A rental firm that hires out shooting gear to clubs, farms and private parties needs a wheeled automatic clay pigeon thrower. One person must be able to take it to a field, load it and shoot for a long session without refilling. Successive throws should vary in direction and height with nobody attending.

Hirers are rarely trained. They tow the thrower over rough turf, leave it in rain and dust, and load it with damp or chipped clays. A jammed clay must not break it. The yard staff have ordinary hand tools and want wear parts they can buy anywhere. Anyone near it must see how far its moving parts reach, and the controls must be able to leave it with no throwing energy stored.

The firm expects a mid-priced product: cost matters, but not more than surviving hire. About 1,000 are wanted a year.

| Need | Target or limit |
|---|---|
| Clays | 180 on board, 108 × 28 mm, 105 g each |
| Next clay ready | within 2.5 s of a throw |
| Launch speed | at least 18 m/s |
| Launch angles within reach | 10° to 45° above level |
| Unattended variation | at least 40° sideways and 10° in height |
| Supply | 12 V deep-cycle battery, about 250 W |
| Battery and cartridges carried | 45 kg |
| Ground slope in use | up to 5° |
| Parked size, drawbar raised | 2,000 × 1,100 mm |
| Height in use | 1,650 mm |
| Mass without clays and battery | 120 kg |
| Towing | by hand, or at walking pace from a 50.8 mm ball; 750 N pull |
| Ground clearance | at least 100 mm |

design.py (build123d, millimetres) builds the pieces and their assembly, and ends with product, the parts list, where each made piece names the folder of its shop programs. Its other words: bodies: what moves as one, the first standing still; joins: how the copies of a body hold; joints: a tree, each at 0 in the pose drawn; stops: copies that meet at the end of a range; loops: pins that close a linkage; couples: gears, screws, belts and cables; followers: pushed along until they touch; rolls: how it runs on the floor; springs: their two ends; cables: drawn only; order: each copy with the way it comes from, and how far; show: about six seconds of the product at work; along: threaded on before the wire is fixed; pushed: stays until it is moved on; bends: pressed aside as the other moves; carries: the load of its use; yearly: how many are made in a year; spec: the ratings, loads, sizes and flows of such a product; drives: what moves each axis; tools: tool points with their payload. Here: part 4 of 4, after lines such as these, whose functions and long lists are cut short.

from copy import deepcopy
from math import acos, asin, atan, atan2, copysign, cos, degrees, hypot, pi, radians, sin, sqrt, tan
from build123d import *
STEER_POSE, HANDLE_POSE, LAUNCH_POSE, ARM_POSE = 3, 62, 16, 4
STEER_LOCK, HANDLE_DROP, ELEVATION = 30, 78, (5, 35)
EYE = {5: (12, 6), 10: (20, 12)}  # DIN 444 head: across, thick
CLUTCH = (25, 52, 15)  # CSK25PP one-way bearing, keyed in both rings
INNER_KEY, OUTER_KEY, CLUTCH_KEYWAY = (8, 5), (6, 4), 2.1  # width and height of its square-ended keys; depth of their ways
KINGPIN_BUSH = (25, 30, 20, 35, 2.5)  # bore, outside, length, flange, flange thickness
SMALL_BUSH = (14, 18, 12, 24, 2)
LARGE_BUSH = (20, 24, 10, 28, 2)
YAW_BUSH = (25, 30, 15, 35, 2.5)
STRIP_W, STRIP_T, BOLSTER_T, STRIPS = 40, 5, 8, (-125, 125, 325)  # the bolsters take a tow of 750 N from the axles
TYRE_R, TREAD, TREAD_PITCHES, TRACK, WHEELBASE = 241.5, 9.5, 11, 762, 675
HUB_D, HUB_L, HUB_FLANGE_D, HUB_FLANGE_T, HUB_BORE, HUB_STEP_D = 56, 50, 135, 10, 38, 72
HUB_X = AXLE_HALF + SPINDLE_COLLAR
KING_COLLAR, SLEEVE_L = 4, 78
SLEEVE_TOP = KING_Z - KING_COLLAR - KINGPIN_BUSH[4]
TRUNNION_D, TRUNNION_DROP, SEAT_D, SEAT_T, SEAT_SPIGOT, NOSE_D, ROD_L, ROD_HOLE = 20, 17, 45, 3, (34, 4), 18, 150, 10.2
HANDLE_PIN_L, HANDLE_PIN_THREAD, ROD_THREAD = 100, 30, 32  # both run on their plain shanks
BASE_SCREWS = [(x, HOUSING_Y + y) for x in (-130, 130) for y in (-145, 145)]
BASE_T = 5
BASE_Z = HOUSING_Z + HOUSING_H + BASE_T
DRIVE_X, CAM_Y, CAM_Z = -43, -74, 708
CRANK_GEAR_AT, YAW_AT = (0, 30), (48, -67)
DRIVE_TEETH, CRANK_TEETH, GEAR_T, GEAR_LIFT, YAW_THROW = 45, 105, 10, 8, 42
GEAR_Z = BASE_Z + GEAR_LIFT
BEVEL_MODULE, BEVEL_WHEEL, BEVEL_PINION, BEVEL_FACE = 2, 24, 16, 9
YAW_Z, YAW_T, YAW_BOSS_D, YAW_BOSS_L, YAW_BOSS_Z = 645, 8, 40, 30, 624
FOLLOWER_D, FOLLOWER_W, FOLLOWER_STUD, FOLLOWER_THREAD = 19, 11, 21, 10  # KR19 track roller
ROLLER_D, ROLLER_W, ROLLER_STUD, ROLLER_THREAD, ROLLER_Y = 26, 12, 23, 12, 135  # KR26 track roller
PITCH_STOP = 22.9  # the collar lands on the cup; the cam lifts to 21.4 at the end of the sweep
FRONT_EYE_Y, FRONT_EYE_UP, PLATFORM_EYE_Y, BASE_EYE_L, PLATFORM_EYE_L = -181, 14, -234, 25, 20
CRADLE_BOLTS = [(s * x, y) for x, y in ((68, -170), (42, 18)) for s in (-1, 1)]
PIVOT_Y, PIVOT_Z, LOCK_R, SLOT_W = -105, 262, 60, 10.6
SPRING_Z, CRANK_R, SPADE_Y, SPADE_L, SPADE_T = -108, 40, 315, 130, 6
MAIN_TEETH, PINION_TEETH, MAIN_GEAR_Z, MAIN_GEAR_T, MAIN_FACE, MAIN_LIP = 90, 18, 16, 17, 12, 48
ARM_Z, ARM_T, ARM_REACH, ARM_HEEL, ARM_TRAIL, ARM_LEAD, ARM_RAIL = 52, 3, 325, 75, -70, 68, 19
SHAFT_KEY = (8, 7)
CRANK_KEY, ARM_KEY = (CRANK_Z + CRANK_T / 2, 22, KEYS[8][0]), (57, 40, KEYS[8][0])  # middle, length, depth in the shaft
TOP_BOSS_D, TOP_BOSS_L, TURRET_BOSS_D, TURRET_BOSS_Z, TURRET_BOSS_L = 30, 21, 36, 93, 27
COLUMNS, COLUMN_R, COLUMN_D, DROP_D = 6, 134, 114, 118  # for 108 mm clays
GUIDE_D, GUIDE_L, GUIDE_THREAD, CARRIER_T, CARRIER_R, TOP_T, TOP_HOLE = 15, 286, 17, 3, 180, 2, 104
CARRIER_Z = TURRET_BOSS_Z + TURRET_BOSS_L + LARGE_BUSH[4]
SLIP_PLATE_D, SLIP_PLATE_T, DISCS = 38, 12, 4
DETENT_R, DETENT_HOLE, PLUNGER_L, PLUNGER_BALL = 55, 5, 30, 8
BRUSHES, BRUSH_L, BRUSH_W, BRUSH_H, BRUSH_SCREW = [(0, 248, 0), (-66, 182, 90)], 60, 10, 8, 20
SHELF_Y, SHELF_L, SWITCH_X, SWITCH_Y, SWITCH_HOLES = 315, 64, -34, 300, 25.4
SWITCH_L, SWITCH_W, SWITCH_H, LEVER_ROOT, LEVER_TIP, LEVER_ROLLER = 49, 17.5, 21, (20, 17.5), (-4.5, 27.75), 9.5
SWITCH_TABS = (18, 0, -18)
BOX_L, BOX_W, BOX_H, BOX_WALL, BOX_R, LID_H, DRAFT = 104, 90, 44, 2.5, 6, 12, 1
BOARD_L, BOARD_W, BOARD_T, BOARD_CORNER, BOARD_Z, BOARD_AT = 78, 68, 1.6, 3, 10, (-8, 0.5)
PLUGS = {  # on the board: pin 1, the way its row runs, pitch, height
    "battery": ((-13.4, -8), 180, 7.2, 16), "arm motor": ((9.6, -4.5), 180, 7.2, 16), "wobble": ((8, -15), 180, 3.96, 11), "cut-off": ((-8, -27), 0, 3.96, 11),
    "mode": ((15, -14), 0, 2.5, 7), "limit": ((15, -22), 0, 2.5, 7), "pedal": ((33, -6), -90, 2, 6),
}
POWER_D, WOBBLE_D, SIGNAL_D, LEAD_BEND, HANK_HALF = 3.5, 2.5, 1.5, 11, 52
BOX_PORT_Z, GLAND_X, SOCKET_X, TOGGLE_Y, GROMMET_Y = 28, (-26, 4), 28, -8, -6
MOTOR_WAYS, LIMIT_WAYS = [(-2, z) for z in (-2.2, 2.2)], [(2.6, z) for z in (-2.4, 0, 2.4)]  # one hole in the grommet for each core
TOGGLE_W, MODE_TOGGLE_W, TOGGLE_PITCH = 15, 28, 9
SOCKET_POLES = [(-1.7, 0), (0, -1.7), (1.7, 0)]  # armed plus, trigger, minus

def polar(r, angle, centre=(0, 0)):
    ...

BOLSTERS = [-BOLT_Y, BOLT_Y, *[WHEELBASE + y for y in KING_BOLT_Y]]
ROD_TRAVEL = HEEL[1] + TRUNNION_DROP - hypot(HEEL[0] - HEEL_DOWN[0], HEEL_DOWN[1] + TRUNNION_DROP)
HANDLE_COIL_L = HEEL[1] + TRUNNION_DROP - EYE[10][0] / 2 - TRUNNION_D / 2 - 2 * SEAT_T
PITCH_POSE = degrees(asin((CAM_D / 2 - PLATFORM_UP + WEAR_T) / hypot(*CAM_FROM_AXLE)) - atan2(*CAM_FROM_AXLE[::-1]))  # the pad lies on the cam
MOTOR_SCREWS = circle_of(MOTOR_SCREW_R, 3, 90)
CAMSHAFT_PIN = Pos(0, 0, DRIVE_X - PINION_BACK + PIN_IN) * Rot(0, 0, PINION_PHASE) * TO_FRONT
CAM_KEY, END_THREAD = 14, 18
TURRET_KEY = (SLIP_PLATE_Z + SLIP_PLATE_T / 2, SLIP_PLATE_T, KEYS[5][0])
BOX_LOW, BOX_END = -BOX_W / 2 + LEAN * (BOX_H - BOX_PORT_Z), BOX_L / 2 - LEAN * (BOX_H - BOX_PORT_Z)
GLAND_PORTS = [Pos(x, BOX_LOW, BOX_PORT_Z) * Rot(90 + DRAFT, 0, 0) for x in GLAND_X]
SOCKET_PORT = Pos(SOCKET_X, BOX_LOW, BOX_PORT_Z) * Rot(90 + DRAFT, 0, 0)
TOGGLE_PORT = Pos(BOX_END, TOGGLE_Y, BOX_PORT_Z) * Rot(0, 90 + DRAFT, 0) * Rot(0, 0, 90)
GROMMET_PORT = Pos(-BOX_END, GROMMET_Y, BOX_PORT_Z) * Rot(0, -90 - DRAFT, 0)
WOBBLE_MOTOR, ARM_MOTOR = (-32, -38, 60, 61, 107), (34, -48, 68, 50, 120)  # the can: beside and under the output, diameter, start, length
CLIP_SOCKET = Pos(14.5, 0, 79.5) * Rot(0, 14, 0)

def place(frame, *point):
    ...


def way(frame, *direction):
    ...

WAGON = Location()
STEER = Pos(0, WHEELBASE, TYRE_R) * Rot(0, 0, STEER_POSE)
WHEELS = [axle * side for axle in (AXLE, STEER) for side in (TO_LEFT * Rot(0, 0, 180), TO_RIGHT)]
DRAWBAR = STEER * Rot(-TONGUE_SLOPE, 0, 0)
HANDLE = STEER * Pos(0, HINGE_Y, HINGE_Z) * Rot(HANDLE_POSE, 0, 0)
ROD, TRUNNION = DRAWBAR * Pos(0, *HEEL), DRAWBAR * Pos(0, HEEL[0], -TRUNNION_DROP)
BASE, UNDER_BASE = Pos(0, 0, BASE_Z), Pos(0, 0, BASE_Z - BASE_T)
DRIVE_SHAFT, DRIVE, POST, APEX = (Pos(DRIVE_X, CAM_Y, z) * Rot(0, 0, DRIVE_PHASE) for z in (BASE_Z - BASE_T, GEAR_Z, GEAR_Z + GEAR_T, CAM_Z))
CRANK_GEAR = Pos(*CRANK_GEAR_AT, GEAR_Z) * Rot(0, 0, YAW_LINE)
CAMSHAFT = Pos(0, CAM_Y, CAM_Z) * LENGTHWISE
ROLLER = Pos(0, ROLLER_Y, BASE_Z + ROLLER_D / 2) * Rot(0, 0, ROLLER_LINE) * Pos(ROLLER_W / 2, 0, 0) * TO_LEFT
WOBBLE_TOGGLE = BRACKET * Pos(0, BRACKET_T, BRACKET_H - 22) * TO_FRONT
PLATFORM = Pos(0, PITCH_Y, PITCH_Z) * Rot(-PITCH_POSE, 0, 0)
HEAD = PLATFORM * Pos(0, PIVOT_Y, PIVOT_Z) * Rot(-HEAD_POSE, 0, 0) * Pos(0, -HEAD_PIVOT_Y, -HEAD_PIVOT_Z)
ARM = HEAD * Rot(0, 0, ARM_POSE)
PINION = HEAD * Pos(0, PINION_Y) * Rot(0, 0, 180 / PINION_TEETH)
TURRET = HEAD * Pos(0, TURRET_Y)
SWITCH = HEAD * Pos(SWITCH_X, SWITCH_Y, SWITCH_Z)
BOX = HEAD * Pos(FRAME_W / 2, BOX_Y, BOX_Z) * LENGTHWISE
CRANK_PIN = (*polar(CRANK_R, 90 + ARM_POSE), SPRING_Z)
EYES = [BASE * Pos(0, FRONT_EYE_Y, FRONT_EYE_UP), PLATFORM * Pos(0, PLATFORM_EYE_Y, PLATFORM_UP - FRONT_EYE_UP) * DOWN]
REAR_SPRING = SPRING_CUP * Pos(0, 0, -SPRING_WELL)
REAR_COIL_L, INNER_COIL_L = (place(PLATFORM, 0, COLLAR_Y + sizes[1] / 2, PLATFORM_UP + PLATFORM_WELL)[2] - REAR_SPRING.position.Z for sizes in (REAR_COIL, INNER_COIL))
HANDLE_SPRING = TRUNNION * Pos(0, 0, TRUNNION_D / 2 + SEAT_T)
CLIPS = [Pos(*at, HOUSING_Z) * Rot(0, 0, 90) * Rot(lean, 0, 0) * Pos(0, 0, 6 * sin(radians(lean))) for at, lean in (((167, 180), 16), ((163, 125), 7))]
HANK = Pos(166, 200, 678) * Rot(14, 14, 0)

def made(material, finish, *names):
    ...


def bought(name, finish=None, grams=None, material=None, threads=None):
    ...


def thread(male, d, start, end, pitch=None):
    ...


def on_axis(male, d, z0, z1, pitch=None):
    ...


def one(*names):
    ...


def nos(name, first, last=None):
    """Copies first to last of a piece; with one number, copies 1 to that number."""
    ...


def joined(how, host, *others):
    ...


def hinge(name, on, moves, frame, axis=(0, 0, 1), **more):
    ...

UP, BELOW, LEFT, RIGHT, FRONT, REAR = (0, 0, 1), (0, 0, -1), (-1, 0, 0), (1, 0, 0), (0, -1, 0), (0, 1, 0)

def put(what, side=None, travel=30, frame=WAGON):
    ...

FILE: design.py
def both(name, travel, frame=WAGON, first=1):
    """A left and a right copy, each from its own side."""
    return [put(f"{name}-{first + k}", side, travel, frame) for k, side in enumerate((LEFT, RIGHT))]


def group(name, steps, side, travel, frame=WAGON):
    return [{"group": name, "steps": steps}, put("@" + name, side, travel, frame)]


def bearing(k):
    return [f"Inner ring-{k}", f"Outer ring-{k}"]


def deck_bolts(first, bolts):
    last = first + 3
    return [put(nos("Deck washer", first, last), UP, 10), put(bolts, UP, 35),
            put(nos("Deck washer", first + 12, last + 12), BELOW, 20), put(nos("Deck nut", first, last), BELOW, 20)]


def wheel_steps(k):
    at = WHEELS[k - 1]
    hub = [put(f"Hub-{k}"), put(bearing(2 * k - 1), BELOW, 15, at), put(f"Hub spacer-{k}", UP, 50, at), put(bearing(2 * k), UP, 25, at)]
    return [*group(f"hub {k}", hub, UP, 85, at), put(f"Spindle washer-{k}", UP, 30, at), put(f"Spindle nut-{k}", UP, 30, at),
            put([f"Rim-{k}", f"Tyre-{k}"], UP, 130, at), put(nos("Wheel bolt", 4 * k - 3, 4 * k), UP, 25, at)]


STEEL, S355, C45, FREE_CUTTING, BOLT_STEEL = "mild steel S235", "structural steel S355", "steel C45", "free-cutting steel 11SMnPb30", "bolt steel 23MnB4"
TAN, BLACK, ZINC, DARK = "#dcb478 paint", "#141416 paint", "zinc steel", "blackened steel"
BRONZE, RUBBER = ("bronze", None, "sintered bronze"), "black rubber"
MOTOR_THREADS = [thread(False, 6, (*at, 0), (*at, -14)) for at in MOTOR_SCREWS]
WOBBLE_GEARMOTOR = "DC worm gear motor 12 V 5 A, 5 rpm, 25 N m, 20 mm output shaft on two ball bearings"
ARM_GEARMOTOR = "DC worm gear motor 12 V 16 A, 36 rpm, 18.5 N m, self-locking single-start worm"
WHEEL_UNIT, LIMIT_SWITCH = "ATV wheel, tyre 19x7-8 on an 8x5.5 steel rim", "short roller lever limit switch 15 A, changeover"
ONE_WAY, COUPLER = "one-way bearing CSK25PP, 85 N m", "ball coupler for a 50.8 mm hitch, 50 mm channel, with its latch pin and R-clip"
STRIP_BRUSH = "resin-set nylon strip brush 60 x 30"
WHEEL_NAMES = ["front left wheel", "front right wheel", "rear left wheel", "rear right wheel"]

PIECES = {
    **made(STEEL, TAN, "Side zigzag", "End zigzag", "End rail", "Left rail", "Right rail", "Rail tail", "Wobble housing", "Toggle bracket", "Cam post", "Yaw boss", "Yaw lug",
           "Roller lug", "Spring cup", "Platform lug", "Spring collar", "Shaft boss", "Turret boss", "Turret top"),
    **made(S355, TAN, "Deck side", "Deck end", "Cross strip", "Bolster", "Base plate", "Yaw doubler", "Yaw plate", "Platform", "Left cheek", "Right cheek", "Feed plate", "Carrier", "Turret hub"),
    **made(STEEL, BLACK, "Kingpin sleeve", "Tongue", "Tongue cap", "Tongue cheek", "Handle stop", "Handle tube", "Crush tube", "Handle sleeve", "Crossbar", "Head rail", "Top plate",
           "Lower plate", "Nose plate", "Switch shelf", "Pivot block", "Switch mount"),
    **made(S355, BLACK, "Axle tube", "Upright", "Axle pad", "Spindle", "Kingpin plate", "Kingpin", "Stop peg", "Steering stop", "Leg", "Lock lug", "Heel plate", "Rear wall", "Wall bar"),
    **made(STEEL, ZINC, "Hub spacer", "Heel spacer", "Roller spacer", "Shaft spacer", "Gear spacer", "Knob sleeve", "Ring stay"),
    **made("ductile iron", TAN, "Hub"),
    **made(S355, ZINC, "Turret spindle", "Index wheel"),
    **made(FREE_CUTTING, ZINC, "Trunnion", "Spring seat", "Spring cap", "Drive post", "Gear stub", "Bearing housing", "Arm hub", "Crank sleeve"),
    **made(C45, ZINC, "Drive gear", "Crank gear", "Main gear", "Cam", "Yaw stub", "Main shaft", "Crank"),
    **made(C45, DARK, "Camshaft", "Pitch axle", "Pinion", "Slip plate"),
    **made("phosphor bronze", "bronze", "Spring roller"),
    **made("wear steel 450 HB", ZINC, "Index finger"),
    **made("spring steel", BLACK, "Main spring", "Handle spring"),
    **made("spring steel", ZINC, "Rear spring", "Inner spring", "Front spring"),
    **made("stainless steel 420", "stainless steel", "Outer knife", "Inner knife"),
    **made("aluminium 5052-H32", "#7a1a14 anodised aluminium", "Arm"),
    **made("aluminium 6063-T6", "#6a6660 polished aluminium", "Guide rod"),
    **made("rubber EPDM", RUBBER, "Friction strip", "Knife spacer", "Lid gasket"),
    **made("acetal (POM)", "black plastic", "Wear pad"),
    **made("aluminium 6061-T6", "black anodised aluminium", "Rod foot"),
    **made("ASA", "black plastic", "Control box", "Box lid"),
    **made("HDPE", "#ff7a1e plastic", "Safety ring", "Ring sleeve"),
    **made("FR4", "green plastic", "Relay board"),

    "Mesh": bought("flattened expanded steel 50 x 25, sheared 483 x 1013", TAN, None, STEEL),
    "Rim": bought(WHEEL_UNIT, BLACK, 1900, STEEL), "Tyre": bought(WHEEL_UNIT, "#1a1a1c rubber", 3600, "rubber NR"),
    "Coupler": bought(COUPLER, BLACK, 750, STEEL), "Latch clip": bought(COUPLER, ZINC, 8, "spring steel"),
    "Grip": bought("handlebar grip 22 x 105", RUBBER, 35, "rubber"),
    "Wheel lock": bought("weld-on spring latch, 12 mm pin with a rounded end, 12 mm stroke, rests drawn out", BLACK, 220, STEEL),
    "Inner ring": bought("BEARING 6004"), "Outer ring": bought("BEARING 6004"), "Main inner ring": bought("BEARING 6005"), "Main outer ring": bought("BEARING 6005"),
    "Clutch inner": bought(ONE_WAY, "steel", 45), "Clutch outer": bought(ONE_WAY, "steel", 95),
    **{name: bought("flanged bush {} x {} x {}".format(*sizes), *BRONZE) for sizes, names in (
        (KINGPIN_BUSH, ["Kingpin bush"]), (YAW_BUSH, ["Yaw bush"]), (LARGE_BUSH, ["Turret bush"]), (SMALL_BUSH, ["Post bush", "Gear bush", "Pitch bush", "Shaft bush"])) for name in names},
    "Wobble motor": bought(WOBBLE_GEARMOTOR, "black paint", 1150, None, MOTOR_THREADS), "Wobble motor shaft": bought(WOBBLE_GEARMOTOR, "steel", 200),
    "Arm motor": bought(ARM_GEARMOTOR, "aluminium", 1900, None, MOTOR_THREADS), "Arm motor shaft": bought(ARM_GEARMOTOR, "steel", 50),
    **{name: bought(f"bevel gear module 2, {teeth} hardened teeth on a tempered core, bore 14 with a pin hole", DARK, None, "alloy steel 42CrMo4") for name, teeth in (("Bevel wheel", BEVEL_WHEEL), ("Bevel pinion", BEVEL_PINION))},
    "Crank roller": bought("track roller KR19", "steel", 30, None, on_axis(True, 8, FOLLOWER_THREAD - FOLLOWER_STUD, -FOLLOWER_STUD)),
    "Roller stud": bought("track roller KR26", "steel", 30, None, on_axis(True, 10, ROLLER_THREAD - ROLLER_STUD, -ROLLER_STUD, 1)), "Roller ring": bought("track roller KR26", "steel", 30),
    "Spring pin": bought("spring pin ISO 8752 4 x 24", DARK, None, "spring steel"), "Index pin": bought("hardened dowel pin ISO 8734 6 x 20", "steel", None, "bearing steel 100Cr6"),
    "Clutch ball": bought("BALL 8"), "Disc spring": bought("disc spring DIN 2093 B 31.5 x 16.3 x 1.25", DARK, None, "spring steel"),
    "Ball plunger": bought("spring ball plunger M12 x 30, 43 to 80 N", "stainless steel", 15, None, on_axis(True, 12, -1, -PLUNGER_L)),
    **{name: bought(f"parallel key DIN 6885 {form} {w} x {high} x {length}", "steel", None, C45) for name, form, w, high, length in (
        ("Cam key", "A", 5, 5, CAM_KEY), ("Crank key", "A", *SHAFT_KEY, CRANK_KEY[1]), ("Arm key", "A", *SHAFT_KEY, ARM_KEY[1]), ("Turret key", "A", 5, 5, TURRET_KEY[1]),
        ("Clutch key", "B", *INNER_KEY, CLUTCH[2]), ("Gear key", "B", *OUTER_KEY, CLUTCH[2]))},
    **{name: bought(f"eye bolt DIN 444 LB M5x{length}", ZINC, None, BOLT_STEEL, on_axis(True, 5, -EYE[5][0] / 2, -length)) for name, length in (("Base eye", BASE_EYE_L), ("Platform eye", PLATFORM_EYE_L))},
    "Spring rod": bought(f"eye bolt DIN 444 B M10x{ROD_L}", ZINC, None, BOLT_STEEL, on_axis(True, 10, ROD_THREAD - ROD_L, -ROD_L)),
    "Spade bolt": bought(f"spade bolt M10x{SPADE_L}, blade {SPADE_T} thick", ZINC, None, BOLT_STEEL, on_axis(True, 10, -EYE[10][0], -SPADE_L)),
    "Handle pin": bought(f"hexagon bolt ISO 4014 M12x{HANDLE_PIN_L}, plain shank", ZINC, None, BOLT_STEEL, on_axis(True, 12, HANDLE_PIN_THREAD - HANDLE_PIN_L, -HANDLE_PIN_L)),
    "Thrust washer": bought("hardened thrust washer 14 x 26 x 2", "steel", None, "bearing steel 100Cr6"),
    "Star knob": bought("star knob 58, M10 through", "black plastic", 55, None, on_axis(False, 10, 0, 26)),
    "Brush": bought(STRIP_BRUSH, "black plastic", 10, "PA6", [thread(False, 4, (s * BRUSH_SCREW, 0, 0), (s * BRUSH_SCREW, 0, -6.8)) for s in (-1, 1)]),
    "Bristles": {**bought(STRIP_BRUSH, "black plastic", 2, "PA6"), "flexible": True},
    "Ring clip": bought("P-clip 12 mm", ZINC, None, "steel DC01"),
    "Limit switch": bought(LIMIT_SWITCH, "black plastic", 30), "Switch lever": bought(LIMIT_SWITCH, "stainless steel", 4),
    "Mode toggle": bought("sealed three-pole toggle switch on-off-(on) 12 V 15 A, IP67", "black plastic", 45, None, on_axis(True, 12, 0, 11, 0.75)),
    "Wobble toggle": bought("sealed toggle switch on-off 12 V 15 A, IP67", "black plastic", 25, None, on_axis(True, 12, 0, 11, 0.75)),
    "Gland": bought("GLAND M16", "black plastic"), "Pedal socket": bought("three-pole M8 panel socket 30 V 3 A, IP67", "nickel", 6, None, on_axis(True, 8, 0, -8, 1)), "Grommet": bought("five-way sealing grommet for a 16 mm hole", RUBBER, None, "rubber"),
    "Plus clip": bought("battery clip 30 A, red, fused 25 A in its handle", "#d8261c plastic", 30), "Minus clip": bought("battery clip 30 A, black", "black plastic", 30),
    "End washer": bought("wide washer ISO 7093 M8", ZINC, None, STEEL), "Stay washer": bought("wide washer ISO 7093 M4", ZINC, None, STEEL),
    **{name: bought("wide washer ISO 7094 M12", ZINC, None, STEEL) for name in ("Yaw washer", "Turret washer")},
    "Crank washer": bought("wide washer ISO 7093 M10", ZINC, None, STEEL), "Box washer": bought("bonded sealing washer M5", ZINC, None, STEEL),
    "Nylon washer": bought("NYLON M10"), "Wheel bolt": bought("ISO4017 M10x16", DARK),
    # Screws in tapped holes, and the plain nuts on the shaft and the roller, are set with thread locker
    **{name: bought(size, ZINC) for size, names in {
        "ISO4017 M6x16": ["Base screw", "Top screw"], "ISO4017 M6x20": ["Feed bolt"], "ISO4017 M8x16": ["End screw"],
        "ISO4017 M8x25": ["Housing bolt", "Crank set bolt"], "ISO4017 M8x30": ["Axle bolt"], "ISO4017 M8x35": ["Gear bolt"], "ISO4017 M12x80": ["Yaw bolt"], "ISO4017 M10x20": ["Head bolt"],
        "ISO4017 M10x70": ["Cross bolt"], "ISO4762 M6x20": ["Foot screw"],
        "ISO7045 M4x6": ["Bracket screw"], "ISO7045 M4x8": ["Pad screw", "Housing screw"], "ISO7045 M4x25": ["Knife screw", "Switch screw"],
        "ISO7380 M5x30": ["Box screw"], "ISO7380 M6x16": ["Motor screw", "Arm screw", "Rod screw"], "ISO7380 M8x20": ["Cradle bolt"], "ISO7380 M10x50": ["Crank pin"],
        "ISO10642 M3x12": ["Strip screw"], "ISO10642 M4x10": ["Brush screw"], "ISO10642 M4x16": ["Stay screw"], "TAPPING 2.9x13": ["Lid screw"], "TAPPING 2.9x9.5": ["Board screw"],
        "ISO4026 M4x6": ["Cam set screw"], "ISO4026 M6x6": ["Pinion set screw"], "ISO4026 M6x8": ["Post set screw"],
        "ISO4032 M5": ["Eye nut"], "ISO4032 M8": ["Crank nut"], "ISO4032 M10x1": ["Roller nut"],
        "ISO4035 M8x1": ["Socket nut"], "ISO4035 M12x0.75": ["Toggle nut"], "ISO4035 M12": ["Plunger nut"], "ISO4035 M16x1.5": ["Gland nut"], "ISO4035 M20x1.5": ["Shaft nut"],
        "ISO10511 M3": ["Strip nut"], "ISO10511 M4": ["Switch nut", "Stay nut", "Knife nut"], "ISO7040 M5": ["Box nut"], "ISO7040 M6": ["Base nut", "Feed nut"], "ISO7040 M8": ["Deck nut", "Gear nut", "Cradle nut"],
        "ISO7040 M10": ["Cross nut", "Rod nut", "Spade nut"], "ISO7040 M12": ["Handle nut", "Yaw nut", "Turret nut"], "ISO7040 M16": ["Spindle nut"],
        "ISO7089 M4": ["Pad washer"], "ISO7089 M8": ["Deck washer", "Cradle washer"], "ISO7089 M10": ["Rod washer", "Roller washer", "Head washer"],
        "ISO7089 M12": ["Handle washer"], "ISO7089 M16": ["Spindle washer"], "ISO7089 M20": ["Shaft washer"],
    }.items() for name in names},
}

BODIES = {
    "wagon": one("Deck side"),
    **{name: [f"{piece}-{k}" for piece in ("Hub", "Rim", "Tyre")] + nos("Outer ring", 2 * k - 1, 2 * k) + nos("Wheel bolt", 4 * k - 3, 4 * k) for k, name in enumerate(WHEEL_NAMES, 1)},
    "steering axle": ["Axle tube-2", *one("Kingpin sleeve", "Steering stop", "Tongue", "Tongue cap", "Handle stop", "Handle pin", "Handle washer", "Handle nut"), *nos("Inner ring", 5, 8),
                      *[c for name in ("Kingpin bush", "Leg", "Lock lug", "Wheel lock", "Tongue cheek") for c in nos(name, 2)], *[c for name in ("Spindle", "Hub spacer", "Spindle washer", "Spindle nut") for c in nos(name, 3, 4)]],
    "handle": one("Handle tube", "Handle sleeve", "Crossbar", "Coupler", "Latch clip") + nos("Heel plate", 2) + nos("Grip", 2) + nos("Crush tube", 2) + nos("Heel spacer", 2) + nos("Cross bolt", 3) + nos("Cross nut", 3),
    "trunnion": one("Trunnion", "Spring seat", "Handle spring"),
    "spring rod": one("Spring rod", "Spring cap", "Rod washer", "Rod nut"),
    "drive post": one("Wobble motor shaft", "Drive post", "Drive gear", "Bevel wheel", "Spring pin") + nos("Post set screw", 2),
    "crank gear": one("Crank gear", "Gear bush", "Roller spacer", "Crank roller"),
    "camshaft": one("Camshaft", "Bevel pinion", "Cam key", "Cam", "Cam set screw") + ["Spring pin-2"] + nos("End washer", 2) + nos("End screw", 2),
    "yaw roller": one("Roller ring"),
    "yaw plate": one("Yaw plate", "Yaw boss", "Spring cup", "Pitch axle", "Rear spring", "Inner spring", "Roller lug", "Roller stud", "Roller washer", "Roller nut") + nos("Yaw bush", 2) + nos("Yaw lug", 2) + nos("End washer", 3, 4) + nos("End screw", 3, 4),
    "platform": one("Platform", "Spring collar", "Wear pad", "Left cheek", "Right cheek", "Platform eye") + ["Eye nut-2"] + nos("Platform lug", 2) + nos("Pitch bush", 2)
    + [c for name in ("Pad washer", "Pad screw", "Cradle bolt", "Cradle washer", "Cradle nut") for c in nos(name, 4)],
    "head": [*one("Top plate", "Lower plate", "Nose plate", "Switch shelf", "Rear wall", "Wall bar", "Bearing housing", "Arm motor", "Main spring", "Spade bolt", "Spade nut", "Knob sleeve", "Star knob", "Switch mount", "Limit switch",
                  "Feed plate", "Shaft boss", "Turret boss", "Ball plunger", "Outer knife", "Inner knife", "Safety ring", "Ring sleeve",
                  "Control box", "Lid gasket", "Box lid", "Relay board", "Pedal socket", "Socket nut", "Grommet", "Mode toggle", "Toggle nut"),
             *[c for name in ("Head rail", "Pivot block", "Switch screw", "Switch nut", "Shaft bush", "Turret bush", "Plunger nut", "Brush", "Bristles", "Ring stay", "Stay screw", "Stay washer", "Stay nut",
                              "Ring clip", "Feed bolt", "Feed nut", "Box washer", "Box screw", "Box nut", "Gland", "Gland nut") for c in nos(name, 2)],
             *[c for name in ("Nylon washer", "Head washer", "Head bolt", "Housing screw", "Knife spacer", "Knife screw", "Knife nut", "Brush screw", "Lid screw", "Board screw") for c in nos(name, 4)],
             *nos("Main outer ring", 2), *nos("Motor screw", 4, 6), *nos("Bracket screw", 3, 4)],
    "pinion": one("Arm motor shaft", "Pinion", "Pinion set screw"),
    "main gear": one("Main gear", "Gear key", "Clutch outer"),
    "arm": one("Main shaft", "Shaft spacer", "Gear spacer", "Clutch inner", "Clutch key", "Crank key", "Arm key", "Arm hub", "Arm", "Friction strip", "Index finger", "Shaft washer", "Shaft nut", "Thrust washer",
               "Crank", "Crank set bolt", "Crank nut", "Crank sleeve", "Crank washer", "Crank pin") + nos("Main inner ring", 2) + nos("Arm screw", 4) + nos("Strip screw", 4) + nos("Strip nut", 4)
    + one("Spring roller"),  # the roller stays with the spring's hook while its sleeve turns in it
    "switch lever": one("Switch lever"),
    "plus clip": one("Plus clip"), "minus clip": one("Minus clip"),
    "turret": one("Turret spindle", "Index wheel", "Turret key", "Slip plate", "Carrier", "Turret hub", "Turret washer", "Turret nut", "Turret top")
    + nos("Index pin", COLUMNS) + nos("Clutch ball", COLUMNS) + nos("Disc spring", DISCS)
    + nos("Guide rod", 4 * COLUMNS) + nos("Top screw", 4 * COLUMNS) + nos("Rod foot", 2 * COLUMNS) + nos("Foot screw", 2 * COLUMNS) + nos("Rod screw", 2 * COLUMNS),
}

DECK_STRIPS = nos("Cross strip", len(STRIPS)) + nos("Bolster", len(BOLSTERS))

# All welds are MIG fillets or butts, made in a jig before coating; a mandrel lines up the head's two plates for the bearing housing.
JOINS = [
    *[j for k in (1, 2) for j in joined("weld", f"Deck side-{k}", nos("Deck end", 2), DECK_STRIPS, "Mesh-1", f"Side zigzag-{k}")],
    *joined("weld", "End zigzag-1", "Deck end-2", "End rail-1"),
    *joined("weld", "Left rail-1", "End rail-1", "Side zigzag-1", "Rail tail-1"), *joined("weld", "Right rail-1", "End rail-1", "Side zigzag-2", "Rail tail-2"),
    *joined("weld", "Axle tube-1", nos("Spindle", 2), nos("Upright", 2)), *[[f"Axle pad-{k}", f"Upright-{k}", "weld"] for k in (1, 2)],
    *joined("weld", "Kingpin plate-1", one("Kingpin", "Stop peg")),
    *[[f"Wheel lock-{k}", f"Lock lug-{k}", "weld"] for k in (1, 2)],
    *joined("weld", "Axle tube-2", nos("Spindle", 3, 4), nos("Leg", 2), nos("Lock lug", 2), "Tongue-1"), *joined("weld", "Kingpin sleeve-1", nos("Leg", 2), "Steering stop-1"),
    *joined("weld", "Tongue-1", nos("Tongue cheek", 2), "Tongue cap-1"), *joined("weld", "Handle tube-1", nos("Heel plate", 2), nos("Crush tube", 2), "Crossbar-1"), *joined("weld", "Handle sleeve-1", nos("Heel plate", 2)),
    *joined("weld", "Handle stop-1", nos("Tongue cheek", 2)),
    *joined("weld", "Base plate-1", nos("Cam post", 2), "Yaw doubler-1"), *joined("weld", "Yaw plate-1", nos("Yaw lug", 2), one("Yaw boss", "Spring cup", "Roller lug")),
    *joined("weld", "Platform-1", nos("Platform lug", 2), "Spring collar-1"), *joined("weld", "Left cheek-1", "Right cheek-1"),
    *[j for k in (1, 2) for j in joined("weld", f"Head rail-{k}", one("Top plate", "Lower plate", "Nose plate", "Switch shelf", "Rear wall"), f"Pivot block-{k}")],
    *joined("weld", "Rear wall-1", "Wall bar-1"), *joined("weld", "Feed plate-1", one("Shaft boss", "Turret boss")), *joined("weld", "Carrier-1", "Turret hub-1"), *joined("weld", "Turret spindle-1", "Index wheel-1"),
    *[j for k in range(1, 5) for j in joined("press", f"Hub-{k}", nos("Outer ring", 2 * k - 1, 2 * k))],
    *joined("press", "Kingpin sleeve-1", nos("Kingpin bush", 2)), *joined("press", "Crossbar-1", nos("Grip", 2)),
    *[[f"{a}-{k}", f"{b}-{k}", "press"] for a, b in (("Post bush", "Cam post"), ("Pitch bush", "Platform lug")) for k in (1, 2)],
    *joined("press", "Crank gear-1", "Gear bush-1"), *joined("press", "Yaw boss-1", nos("Yaw bush", 2)), *joined("press", "Drive post-1", "Spring pin-1"),
    *joined("press", "Camshaft-1", "Spring pin-2"), *joined("press", "Bearing housing-1", nos("Main outer ring", 2)), *joined("press", "Main gear-1", "Clutch outer-1"),
    *joined("glue", "Main gear-1", "Gear key-1"),  # retaining compound keeps it from sliding out; the key itself takes the torque
    *joined("press", "Shaft boss-1", nos("Shaft bush", 2)), *joined("press", "Turret boss-1", nos("Turret bush", 2)), *joined("press", "Index wheel-1", nos("Index pin", COLUMNS)),
    *[[f"Bristles-{k}", f"Brush-{k}", "glue"] for k in (1, 2)],  # set in resin by the brush's maker
    *joined("press", "Control box-1", "Grommet-1"), *joined("clamp", "Safety ring-1", nos("Ring clip", 2)), *joined("linked", "Safety ring-1", nos("Ring stay", 2)),
]

STEERING = [-STEER_LOCK - STEER_POSE, STEER_LOCK - STEER_POSE]
PITCHING = [-0.5, round(PITCH_STOP - PITCH_POSE, 1)]  # from the bottom of the cam to the back stop
TILT = [a - LAUNCH_POSE for a in ELEVATION]

JOINTS = [
    hinge("steering", "wagon", "steering axle", STEER * Pos(0, 0, SLEEVE_TOP - SLEEVE_L / 2 - TYRE_R), range=STEERING, holds_by="hand"),
    *[hinge(name, on, name, at * Pos(0, 0, HUB_X + HUB_L / 2)) for name, on, at in zip(WHEEL_NAMES, ["wagon"] * 2 + ["steering axle"] * 2, WHEELS)],
    hinge("handle", "steering axle", "handle", HANDLE, RIGHT, range=[-HANDLE_DROP, 0]),
    hinge("trunnion", "steering axle", "trunnion", TRUNNION, RIGHT),
    {**hinge("spring rod", "trunnion", "spring rod", TRUNNION), "type": "slide", "range": [-round(ROD_TRAVEL, 2), 0]},
    hinge("wobble", "wagon", "drive post", UNDER_BASE * Pos(DRIVE_X, CAM_Y, -10)),
    hinge("crank gear", "wagon", "crank gear", CRANK_GEAR * Pos(0, 0, GEAR_T / 2)),
    hinge("camshaft", "wagon", "camshaft", CAMSHAFT),
    hinge("yaw", "wagon", "yaw plate", Pos(*YAW_AT, YAW_BOSS_Z + YAW_BOSS_L / 2)),
    hinge("yaw roller", "yaw plate", "yaw roller", ROLLER * Pos(0, 0, ROLLER_W / 2)),
    hinge("pitch", "yaw plate", "platform", PLATFORM, LEFT, range=PITCHING),
    hinge("elevation", "platform", "head", PLATFORM * Pos(0, PIVOT_Y, PIVOT_Z), LEFT, range=TILT, holds_by=["Nylon washer-3", "Left cheek-1"]),  # clamped by all four head bolts
    hinge("cock", "head", "main gear", HEAD * Pos(0, 0, MAIN_GEAR_Z + CLUTCH[2] / 2)),
    hinge("pinion", "head", "pinion", PINION * Pos(0, 0, -10)),
    hinge("throw", "main gear", "arm", HEAD * Pos(0, 0, MAIN_GEAR_Z + CLUTCH[2] / 2), holds_by=["Clutch inner-1", "Clutch outer-1"]),  # it runs ahead only, never back
    hinge("switch lever", "head", "switch lever", SWITCH * Pos(LEVER_ROOT[0], 0, LEVER_ROOT[1]), FRONT, range=[0, 11]),
    hinge("turret", "head", "turret", TURRET * Pos(0, 0, TURRET_BOSS_Z + TURRET_BOSS_L / 2), BELOW, holds_by=["Ball plunger-1", "Carrier-1"]),
    *[{**hinge(name, "wagon", name, at * CLIP_SOCKET), "type": "ball", "slack": True} for name, at in zip(("plus clip", "minus clip"), CLIPS)],  # they dangle on their leads
]

WAGON_ORDER = [
    put("Deck side-1"), put("Deck end-1", FRONT), put("Deck end-2", REAR), put("Deck side-2", RIGHT), put(DECK_STRIPS, BELOW), put("Mesh-1", UP, 50),
    put(nos("Side zigzag", 2) + one("End zigzag"), UP), put("End rail-1", UP), put(one("Left rail", "Right rail"), UP), put(nos("Rail tail", 2), FRONT),
    *group("fixed axle", [put("Axle tube-1"), *both("Spindle", 55), put(nos("Upright", 2), UP), put(nos("Axle pad", 2), UP)], BELOW, 30), *deck_bolts(1, nos("Axle bolt", 4)),
    *group("kingpin", [put("Kingpin plate-1"), put(one("Kingpin", "Stop peg"), BELOW)], BELOW, 30), *deck_bolts(5, nos("Axle bolt", 5, 8)),
    *group("steering axle", [
        put("Axle tube-2"), put("Tongue-1", RIGHT, 350, STEER), *both("Lock lug", 30, STEER), *both("Wheel lock", 50, STEER), *both("Spindle", 55, STEER, 3), put(nos("Leg", 2), UP), put("Kingpin sleeve-1", UP, 80), put("Steering stop-1", UP),
        put("Tongue cap-1", REAR, 10, DRAWBAR), *both("Tongue cheek", 10, STEER), put("Handle stop-1", RIGHT, 70, STEER), put("Kingpin bush-1", UP), put("Kingpin bush-2", BELOW, 20)], BELOW, 120),
    put("Spindle washer-5", BELOW), put("Spindle nut-5", BELOW),
    put("Trunnion-1", RIGHT, 65, STEER), put("Spring seat-1", UP, 45, DRAWBAR), put("Handle spring-1", UP, 45, DRAWBAR), put("Spring cap-1", UP, 45, DRAWBAR), put("Spring rod-1", UP, 145, DRAWBAR),
    put("Rod washer-1", BELOW, 50, DRAWBAR), put("Rod nut-1", BELOW, 50, DRAWBAR),
    *group("handle", [
        put("Handle tube-1"), *both("Heel plate", 10, STEER), put("Handle sleeve-1", RIGHT, 65, STEER), put("Crossbar-1", RIGHT, 215, STEER), put(nos("Crush tube", 2), RIGHT, 55, STEER), *both("Grip", 110, STEER),
        put(one("Coupler", "Latch clip"), UP, 45, HANDLE), put(nos("Cross bolt", 2, 3), RIGHT, 75, STEER), put(nos("Cross nut", 2, 3), LEFT, 20, STEER)], REAR, 80, HANDLE),
    put("Handle pin-1", RIGHT, 105, STEER), put("Handle washer-1", LEFT, 35, STEER), put("Handle nut-1", LEFT, 35, STEER),
    put(nos("Heel spacer", 2), REAR, 30, DRAWBAR), put("Cross bolt-1", RIGHT, 75, STEER), put("Cross nut-1", LEFT, 20, STEER),
    *[step for k in range(1, 5) for step in wheel_steps(k)],
]

WOBBLE_ORDER = [
    put("Base plate-1"), put(nos("Cam post", 2), UP), put("Yaw doubler-1", BELOW, 10), *both("Post bush", 15), put(one("Wobble motor", "Wobble motor shaft"), BELOW, 65), put(nos("Motor screw", 3), UP, 20),
    put("Drive gear-1", UP, 48), *group("drive post", [put("Drive post-1"), put("Bevel wheel-1", UP, 20), put("Spring pin-1", FRONT, 30, POST)], UP, 40), put(nos("Post set screw", 2), RIGHT, 12, POST),
    put("Gear stub-1", UP, 10),
    *group("crank gear", [put("Crank gear-1"), put("Gear bush-1", BELOW, 15), put("Roller spacer-1", UP, 10), put("Crank roller-1", UP, 25)], UP, 20),
    put("End washer-5", UP, 10), put("Gear bolt-1", UP, 45), put("Gear nut-1", BELOW, 20),
    put("Yaw stub-1", UP, 10), put("Yaw bolt-1", BELOW, 85),
    *group("yaw plate", [
        put("Yaw plate-1"), put(one("Yaw boss", "Roller lug"), BELOW, 15), put(nos("Yaw lug", 2) + one("Spring cup"), UP), put("Yaw bush-1", UP, 15), put("Yaw bush-2", BELOW, 15),
        put(one("Roller stud", "Roller ring"), UP, 25, ROLLER), put("Roller washer-1", BELOW, 15, ROLLER), put("Roller nut-1", BELOW, 15, ROLLER)], UP, 100),
    put("Yaw washer-1", UP, 28), put("Yaw nut-1", UP, 25),
    put(one("Cam", "Bevel pinion"), UP, 40), put("Camshaft-1", RIGHT, 200), {**put("Cam key-1", UP, 10), "aside": {"Cam-1": [CAM_KEY + 1, 0, 0]}}, put("Cam set screw-1", UP, 15),
    put("Spring pin-2", UP, 25, CAMSHAFT * CAMSHAFT_PIN), *both("End washer", 10), *both("End screw", 20),
    *group("base eye", [put("Base eye-1"), put("Eye nut-1", BELOW, 20)], UP, 15), put("Eye nut-3", BELOW, 10), put("Rear spring-1", UP), put("Inner spring-1", UP, 70),
    *group("platform", [
        put("Platform-1"), put(nos("Platform lug", 2) + one("Spring collar"), BELOW, 10, PLATFORM), *both("Pitch bush", 15),
        put("Wear pad-1", BELOW, 10, PLATFORM), put(nos("Pad washer", 4), BELOW, 5, PLATFORM), put(nos("Pad screw", 4), BELOW, 12, PLATFORM),
        *group("platform eye", [put("Platform eye-1"), put("Eye nut-2", UP, 15, PLATFORM)], BELOW, 10, PLATFORM)], UP, 50),
    put("Pitch axle-1", RIGHT, 155), *both("End washer", 10, first=3), *both("End screw", 20, first=3), put("Front spring-1", FRONT, 40),
    *group("toggle bracket", [put("Toggle bracket-1"), put("Wobble toggle-1", FRONT), put("Toggle nut-2", REAR)], BELOW, 10), put(nos("Bracket screw", 2), BELOW, 10),
]

FEEDER_ORDER = [
    put("Feed plate-1"), put(one("Shaft boss", "Turret boss"), UP, 20, HEAD), put(["Shaft bush-2", "Turret bush-2"], BELOW, 12, HEAD), put(one("Shaft bush", "Turret bush"), UP, 12, HEAD),
    *group("plunger", [put("Ball plunger-1"), put("Plunger nut-1", BELOW, 20, HEAD)], UP, 15, HEAD), put("Plunger nut-2", BELOW, 10, HEAD),
    *[put([f"Brush-{k}", f"Bristles-{k}"], BELOW, 10, HEAD) for k in (1, 2)], put(nos("Brush screw", 4), UP, 15, HEAD),
    put(nos("Knife spacer", 4), UP, 10, HEAD), put(one("Outer knife", "Inner knife"), UP, 10, HEAD), put(nos("Knife screw", 4), UP, 30, HEAD), put(nos("Knife nut", 4), BELOW, 12, HEAD),
    *group("turret spindle", [put("Turret spindle-1"), put("Index wheel-1", BELOW, 12, HEAD), put(nos("Index pin", COLUMNS), BELOW, 12, HEAD)], BELOW, 95, HEAD),
]

TURRET_ORDER = [
    *group("turret", [
        put("Carrier-1"), put("Turret hub-1", UP, 10, HEAD), put(nos("Guide rod", 4 * COLUMNS), UP, 10, HEAD), put(nos("Rod foot", 2 * COLUMNS), BELOW, 10, HEAD),
        put(nos("Foot screw", 2 * COLUMNS) + nos("Rod screw", 2 * COLUMNS), BELOW, 35, HEAD), put("Turret top-1", UP, 10, HEAD), put(nos("Top screw", 4 * COLUMNS), UP, 20, HEAD)], UP, 85, HEAD),
    put(nos("Clutch ball", COLUMNS), UP, 25, HEAD), {"put": ["Turret key-1"], "path": [way(HEAD, 0, 5, 0), way(HEAD, 0, 0, 45)]}, put("Slip plate-1", UP, 45, HEAD),
    *[put(disc, UP, 32, HEAD) for disc in nos("Disc spring", DISCS)], put("Turret washer-1", UP, 25, HEAD), put("Turret nut-1", UP, 20, HEAD),
]

BOX_ORDER = [
    put("Control box-1", UP, 10, BOX), put(nos("Box washer", 2), UP, 45, BOX), put(nos("Box screw", 2), UP, 75, BOX), put(nos("Box nut", 2), BELOW, 10, BOX), put("Grommet-1", UP, 8, BOX * GROMMET_PORT),
    put(nos("Gland", 2), UP, 15, BOX * SOCKET_PORT), put(nos("Gland nut", 2), BELOW, 12, BOX * SOCKET_PORT),
    put("Mode toggle-1", BELOW, 32, BOX * TOGGLE_PORT), put("Toggle nut-1", UP, 30, BOX * TOGGLE_PORT),
    put("Relay board-1", UP, 40, BOX), put(nos("Board screw", 4), UP, 45, BOX), put("Pedal socket-1", UP, 15, BOX * SOCKET_PORT), put("Socket nut-1", BELOW, 12, BOX * SOCKET_PORT),
    put("Lid gasket-1", UP, 10, BOX), put("Box lid-1", UP, 10, BOX), put(nos("Lid screw", 4), UP, 25, BOX),
]

HEAD_ORDER = [
    put("Top plate-1"), put(nos("Head rail", 2), BELOW, 10, HEAD), put(one("Lower plate") + nos("Pivot block", 2), BELOW, 10, HEAD), put("Nose plate-1", FRONT, 10, HEAD), put("Switch shelf-1", UP, 10, HEAD), put("Rear wall-1", REAR, 35, HEAD), put("Wall bar-1", BELOW, 30, HEAD),
    *group("bearing housing", [put("Bearing housing-1"), put(["Main inner ring-1", "Main outer ring-1"], BELOW, 15, HEAD), put("Shaft spacer-1", UP, 50, HEAD),
                               put(["Main inner ring-2", "Main outer ring-2"], UP, 15, HEAD)], UP, 60, HEAD),
    put(nos("Housing screw", 4), UP, 12, HEAD), put(one("Arm motor", "Arm motor shaft"), BELOW, 65, HEAD), put(nos("Motor screw", 4, 6), UP, 20, HEAD),
    put("Pinion-1", UP, 30, HEAD), put("Pinion set screw-1", RIGHT, 10, PINION), put("Main shaft-1", BELOW, 175, HEAD), put("Gear spacer-1", UP, 115, HEAD), put("Clutch key-1", REAR, 8, ARM),
    *group("main gear", [put("Main gear-1"), put(one("Clutch inner", "Clutch outer"), BELOW, 18, HEAD), put("Gear key-1", BELOW, 18, HEAD)], UP, 105, HEAD),
    put(one("Arm key", "Crank key"), REAR, 8, ARM), put("Arm hub-1", UP, 90, HEAD),
    *group("arm", [put("Arm-1"), put("Friction strip-1", UP, 20, HEAD), put(nos("Strip screw", 4), RIGHT, 20, ARM), put(nos("Strip nut", 4), LEFT, 10, ARM)], UP, 70, HEAD),
    put(nos("Arm screw", 4), UP, 20, HEAD), put("Index finger-1", UP, 60, HEAD), put("Shaft washer-1", UP, 45, HEAD), put("Shaft nut-1", UP, 42, HEAD), put("Thrust washer-1", UP, 30, HEAD),
    put("Crank-1", BELOW, 30, HEAD),
    *group("crank set bolt", [put("Crank set bolt-1"), put("Crank nut-1", REAR, 25, ARM)], FRONT, 18, ARM),
    *group("spade bolt", [put("Spade bolt-1"), put("Spade nut-1", REAR, 80, HEAD)], FRONT, 70, HEAD), put("Knob sleeve-1", REAR, 55, HEAD), put("Star knob-1", REAR, 30, HEAD),
    *group("crank pin", [put("Crank pin-1"), *[put(name, UP, 55, HEAD) for name in one("Crank washer", "Main spring", "Spring roller", "Crank sleeve")]], BELOW, 22, HEAD),
    put("Switch mount-1", UP, 10, HEAD), put(nos("Bracket screw", 3, 4), UP, 10, HEAD), put(one("Limit switch", "Switch lever"), FRONT, 10, HEAD),
    put(nos("Switch screw", 2), FRONT, 30, HEAD), put(nos("Switch nut", 2), REAR, 10, HEAD),
    *BOX_ORDER, *group("feeder", FEEDER_ORDER, UP, 45, HEAD),
    {"group": "ring", "steps": [put("Safety ring-1"), {"put": nos("Ring stay", 2) + nos("Ring clip", 2) + one("Ring sleeve"), "along": "Safety ring-1"}]},
    {"put": ["@ring"], "path": [way(HEAD, 0, -45, 0), way(HEAD, 0, 0, 100)]},
    put(nos("Stay screw", 2), UP, 20, HEAD), put(nos("Stay washer", 2), BELOW, 10, HEAD), put(nos("Stay nut", 2), BELOW, 10, HEAD),
    put(nos("Feed bolt", 2), UP, 25, HEAD), put(nos("Feed nut", 2), BELOW, 15, HEAD), *TURRET_ORDER,
]

ORDER = [
    *WAGON_ORDER, put("Wobble housing-1", UP, 50), *deck_bolts(9, nos("Housing bolt", 4)), {"group": "wobble base", "steps": WOBBLE_ORDER}, {"put": ["@wobble base"], "path": [[0, 15, 0], [0, 0, 90]]},
    put(nos("Base screw", 4), UP, 20), *[{"put": [f"Base nut-{k}"], "path": [[0, 0, -12], [0, copysign(45, y), 0]]} for k, (_, y) in enumerate(BASE_SCREWS, 1)],
    *group("cradle", [put("Left cheek-1"), put("Right cheek-1", RIGHT)], UP, 10, PLATFORM),
    *[{"put": [f"Cradle bolt-{k}"], "path": [way(PLATFORM, 0, 0, -22), way(PLATFORM, 0, copysign(100, y), 0)]} for k, (_, y) in enumerate(CRADLE_BOLTS, 1)],
    put(nos("Cradle washer", 4), UP, 15, PLATFORM), put(nos("Cradle nut", 4), UP, 15, PLATFORM),
    *group("head", HEAD_ORDER, UP, 130, HEAD), put(nos("Nylon washer", 4), BELOW, 40, HEAD),
    *[step for first in (1, 3) for name in ("Head washer", "Head bolt") for step in both(name, 25, first=first)],
    {"put": one("Plus clip", "Minus clip"), "path": [[0, 0, 100], [400, 0, 0]]},
]


def lead(d, finish, *legs):
    """Each leg is a body, a frame, and points of that frame with the way the lead runs there."""
    return {"d": d, "finish": finish, "through": [[body, place(frame, *at), way(frame, *Vector(along).normalized())] for body, frame, rows in legs for at, along in rows]}


def from_plug(plug, pin, to, heading, bend=LEAD_BEND):
    """Up out of a pin of one of the board's plugs, over, and level to a point in the box."""
    at, angle, pitch, height = PLUGS[plug]
    top = Vector(*polar(pitch * (pin - 1), angle, at), BOARD_Z + BOARD_T + height) + Vector(BOARD_AT)
    level = Vector(to[0] - top.X, to[1] - top.Y).normalized()
    crest = top + (level + Vector(UP)) * bend
    fall = Vector(to) - crest
    slope = fall.normalized() * 2 * fall.normalized().dot(level) - level
    return "head", BOX, [(top, UP), (crest, level), (crest + fall / 2, slope), (to, heading)]


def through_gland(plug, pin, k, side, bend=LEAD_BEND):
    x = GLAND_X[k] + side * (POWER_D / 2 + 0.1)
    return [from_plug(plug, pin, (x, BOX_LOW + 8, BOX_PORT_Z), FRONT, bend), ("head", BOX * GLAND_PORTS[k], [((x - GLAND_X[k], 0, 27), UP)])]


def hank(r, y, turns):
    """Spare lead, coiled lengthwise and tied round its waist."""
    down = [((-r, HANK_HALF), BELOW), ((-r / 2, 0), BELOW), ((-r, -HANK_HALF), BELOW)]
    loop = [((0, -HANK_HALF - r), RIGHT), *[((-x, -z), UP) for (x, z), _ in down], ((0, HANK_HALF + r), LEFT), *down]
    rows = down + loop * turns
    return "wagon", HANK, [((x, y + 4.5 * k / len(loop), z), along) for k, ((x, z), along) in enumerate(rows)]


def out_of_grommet(plug, pin, y, z, bend):
    inside, outside = (place(GROMMET_PORT, z, y, along) for along in (-BOX_WALL - 3, 4))
    return [from_plug(plug, pin, inside, LEFT, bend), ("head", BOX, [(outside, LEFT), ((-BOX_END - 22 - z, inside[1], 10), BELOW)])]


def mode_terminal(throw, pole):
    return place(TOGGLE_PORT, TOGGLE_PITCH * throw, TOGGLE_PITCH * pole, -BOX_WALL - 16)


def to_toggle(plug, pin, throw, pole, bend):
    return from_plug(plug, pin, mode_terminal(throw, pole), RIGHT, bend)


def toggle_strap(a, b):
    """A half loop from one terminal of the mode toggle to another."""
    a, b = Vector(mode_terminal(*a)), Vector(mode_terminal(*b))
    return "head", BOX, [(a, LEFT), ((a + b) / 2 + Vector(LEFT) * (b - a).length / 2, b - a), (b, RIGHT)]


WOBBLE_TERMINALS = [((x, CAM_Y + WOBBLE_MOTOR[0] + WOBBLE_MOTOR[2] / 2, BASE_Z - BASE_T + WOBBLE_MOTOR[1]), FRONT) for x in (98, 110)]
TOGGLE_TERMINALS = [place(WOBBLE_TOGGLE, x, 0, -16) for x in (8, -8)]

# Supply: one rail, 12 V from a deep-cycle battery by two clips, 21 A at most, through a 25 A fuse at the plus clip and 2.5 mm2 cores to plug J1.
# Arm motor, 16 A: fuse F1 (20 A), relays K1 (forward) and K2 (back, both 30 A), plug J2. Their rest contacts short the motor to stop it,
# and its self-locking worm holds the arm wherever it stands.
# Wobble motor, 5 A: fuse F2 (7.5 A), the mode toggle's third pole at J7, plug J3, 0.75 mm2 cores, and its own toggle at the rear of the base.
# Control, 0.1 A: fuse F3 (1 A) and diode D2, which blocks a reversed battery, feed the changeover limit switch at J5; the mode toggle at J4 routes its two outputs.
# "Off" cuts both drives. "On": K1 runs until the arm is cocked, and then the pedal or radio receiver at J6 fires it.
# Either one closes J6's poles 1 and 2; the receiver takes its supply from poles 1 and 3, and so has none unless the arm is cocked and the toggle is on.
# "Disarm", held: the wobble stays off, K1 fires a cocked arm, and K2 then lets the spring down until the arm points forward and the one-way bearing runs free.
CABLES = [
    *[lead(POWER_D, RUBBER, *through_gland("battery", pin, 0, side), hank(r, y, 2), ("wagon", WAGON, [over]), (name, clip * CLIP_SOCKET, [((0, 0, 20), BELOW), ((0, 0, 0), BELOW), ((0, 0, -19), BELOW)]))
      for pin, side, r, y, over, name, clip in ((2, -1, 26, -20, ((205, 225, 625), (0, -0.3, 1)), "plus clip", CLIPS[0]), (1, 1, 21, -18, ((210, 190, 650), (0, -0.6, 1)), "minus clip", CLIPS[1]))],
    lead(WOBBLE_D, RUBBER, *through_gland("wobble", 2, 1, -1, 9), hank(25, 0, 2), ("wagon", WAGON, [((120, 200, 570), (-1, -1, 0)), ((20, 105, WOBBLE_TOGGLE.position.Z), LEFT), (TOGGLE_TERMINALS[0], REAR)])),
    lead(WOBBLE_D, RUBBER, ("wagon", WAGON, [(TOGGLE_TERMINALS[1], FRONT), ((10, 40, 560), (1, -0.6, 0)), WOBBLE_TERMINALS[0]])),
    lead(WOBBLE_D, RUBBER, *through_gland("wobble", 1, 1, 1, 9), hank(20, 2, 2), ("wagon", WAGON, [((112, 170, 560), (-0.3, -1, 0)), WOBBLE_TERMINALS[1]])),
    *[lead(POWER_D, finish, *out_of_grommet("arm motor", pin, y, z, LEAD_BEND), ("head", HEAD, [((ARM_MOTOR[2] / 2 - ARM_MOTOR[0], 238 - 2 * z, ARM_MOTOR[1]), LEFT)]))
      for pin, (y, z), finish in zip((2, 1), MOTOR_WAYS, ("red plastic", "blue plastic"))],
    *[lead(SIGNAL_D, "white plastic", *out_of_grommet("limit", pin, y, z, 16), ("head", HEAD, [((SWITCH_X + x + 38, 244, -2), (-1, 0, 1))]), ("head", SWITCH, [((x, -SWITCH_W / 2 - 6, 6), REAR)]))
      for pin, (y, z), x in zip((1, 2, 3), LIMIT_WAYS, SWITCH_TABS)],
    lead(SIGNAL_D, "yellow plastic", toggle_strap((1, 0), (-1, -1))),  # it joins the forward terminals of the toggle's first two poles
    *[lead(SIGNAL_D, "yellow plastic", to_toggle("mode", pin, throw, pole, 7)) for pin, throw, pole in ((1, 0, -1), (2, 0, 0), (3, -1, 0), (4, 1, -1), (5, -1, -1))],
    *[lead(WOBBLE_D, "red plastic", to_toggle("cut-off", pin, throw, 1, 9)) for pin, throw in ((1, 0), (3, -1))],
    *[lead(SIGNAL_D, "green plastic", from_plug("pedal", pin, place(SOCKET_PORT, *at, -13), FRONT, 7)) for pin, at in enumerate(SOCKET_POLES, 1)],
]

product = {
    "name": "Automatic clay thrower on a wobble base and wagon",
    "yearly": 1000,
    "pieces": PIECES,
    "bodies": BODIES,
    "joins": JOINS,
    "joints": JOINTS,
    "stops": [
        *[{"joint": "steering", "at": at, "between": one("Steering stop", "Stop peg")} for at in STEERING],
        {"joint": "handle", "at": 0, "between": one("Heel plate", "Handle stop")}, {"joint": "handle", "at": -HANDLE_DROP, "between": one("Spring cap", "Spring seat")},
        {"joint": "pitch", "at": PITCHING[1], "between": one("Spring collar", "Spring cup")},
        *[{"joint": "elevation", "at": at, "between": ["Head bolt-3", "Left cheek-1"]} for at in TILT],
    ],
    "loops": [
        {"between": ["spring rod", "handle"], "at": place(ROD, 0, 0, 0), "axis": way(ROD, *RIGHT)},
        {"between": ["yaw plate", "crank gear"], "type": "slot", "at": place(CRANK_GEAR, YAW_THROW, 0, YAW_Z + YAW_T / 2 - GEAR_Z), "axis": list(UP), "along": way(CRANK_GEAR, *RIGHT)},
    ],
    "couples": [
        {"follows": "crank gear", "drive": "wobble", "ratio": -DRIVE_TEETH / CRANK_TEETH, "between": one("Crank gear", "Drive gear")},
        {"follows": "camshaft", "drive": "wobble", "ratio": -BEVEL_WHEEL / BEVEL_PINION, "between": one("Bevel pinion", "Bevel wheel")},
        {"follows": "pinion", "drive": "cock", "ratio": -MAIN_TEETH / PINION_TEETH, "between": one("Pinion", "Main gear")},
    ],
    "followers": [
        {"joint": "pitch", "between": one("Wear pad", "Cam"), "toward": -1},
        {"joint": "switch lever", "between": one("Switch lever", "Arm"), "toward": -1},
        {"joint": "turret", "between": ["Index pin-1", "Index finger-1"], "pushed": True},
    ],
    "bends": [[brush, other] for brush in nos("Bristles", 2) for other in one("Arm", "Friction strip")],
    "springs": [
        {"copy": "Main spring-1", "from": ["arm", place(HEAD, *CRANK_PIN)], "to": ["head", place(HEAD, 0, SPADE_Y, SPRING_Z)]},
        {"copy": "Front spring-1", "from": ["wagon", place(EYES[0], 0, 0, 0)], "to": ["platform", place(EYES[1], 0, 0, 0)]},
        *[{"copy": name, "from": ["yaw plate", place(REAR_SPRING, 0, 0, 0)], "to": ["platform", place(REAR_SPRING, 0, 0, length)]}
          for name, length in (("Rear spring-1", REAR_COIL_L), ("Inner spring-1", INNER_COIL_L))],
        {"copy": "Handle spring-1", "from": ["trunnion", place(HANDLE_SPRING, 0, 0, 0)], "to": ["spring rod", place(HANDLE_SPRING, 0, 0, HANDLE_COIL_L)]},
    ],
    "rolls": {"along": list(REAR), "wheels": [[name, f"Tyre-{k}"] for k, name in enumerate(WHEEL_NAMES, 1)]},
    "drives": [
        {"joint": "cock", "by": one("Arm motor", "Arm motor shaft"), "rated": 85, "peak": 145, "speed": 43},
        {"joint": "wobble", "by": one("Wobble motor", "Wobble motor shaft"), "rated": 25, "peak": 45, "speed": 30},
    ],
    "tools": [{"on": "Arm-1", "at": place(ARM, 0, 54 - ARM_REACH, ARM_Z + ARM_T), "payload_kg": 0.105}, {"on": "Carrier-1", "at": place(TURRET, 0, 0, CARRIER_Z + GUIDE_L / 2), "payload_kg": 18}],
    "cables": CABLES,
    "order": ORDER,
    "show": [
        {"move": {"steering": 15, "roll": 400}, "seconds": 1}, {"move": {"steering": 0, "elevation": 10}, "seconds": 0.8},
        {"move": {"cock": 178, "wobble": 560}, "seconds": 2.5}, {"move": {"throw": 285}, "seconds": 0.3},
        {"move": {"cock": 253, "wobble": 840}, "seconds": 1.2}, {"move": {"throw": 570}, "seconds": 0.3},
    ],
    "carries": [{"on": ["Mesh-1"], "newtons": 450}, {"on": ["Feed plate-1"], "newtons": 180}],
    "spec": {"volts": 12, "watts": 250, "grams": 92000},  # the grams are too low: the pieces add up to about 106,000
}
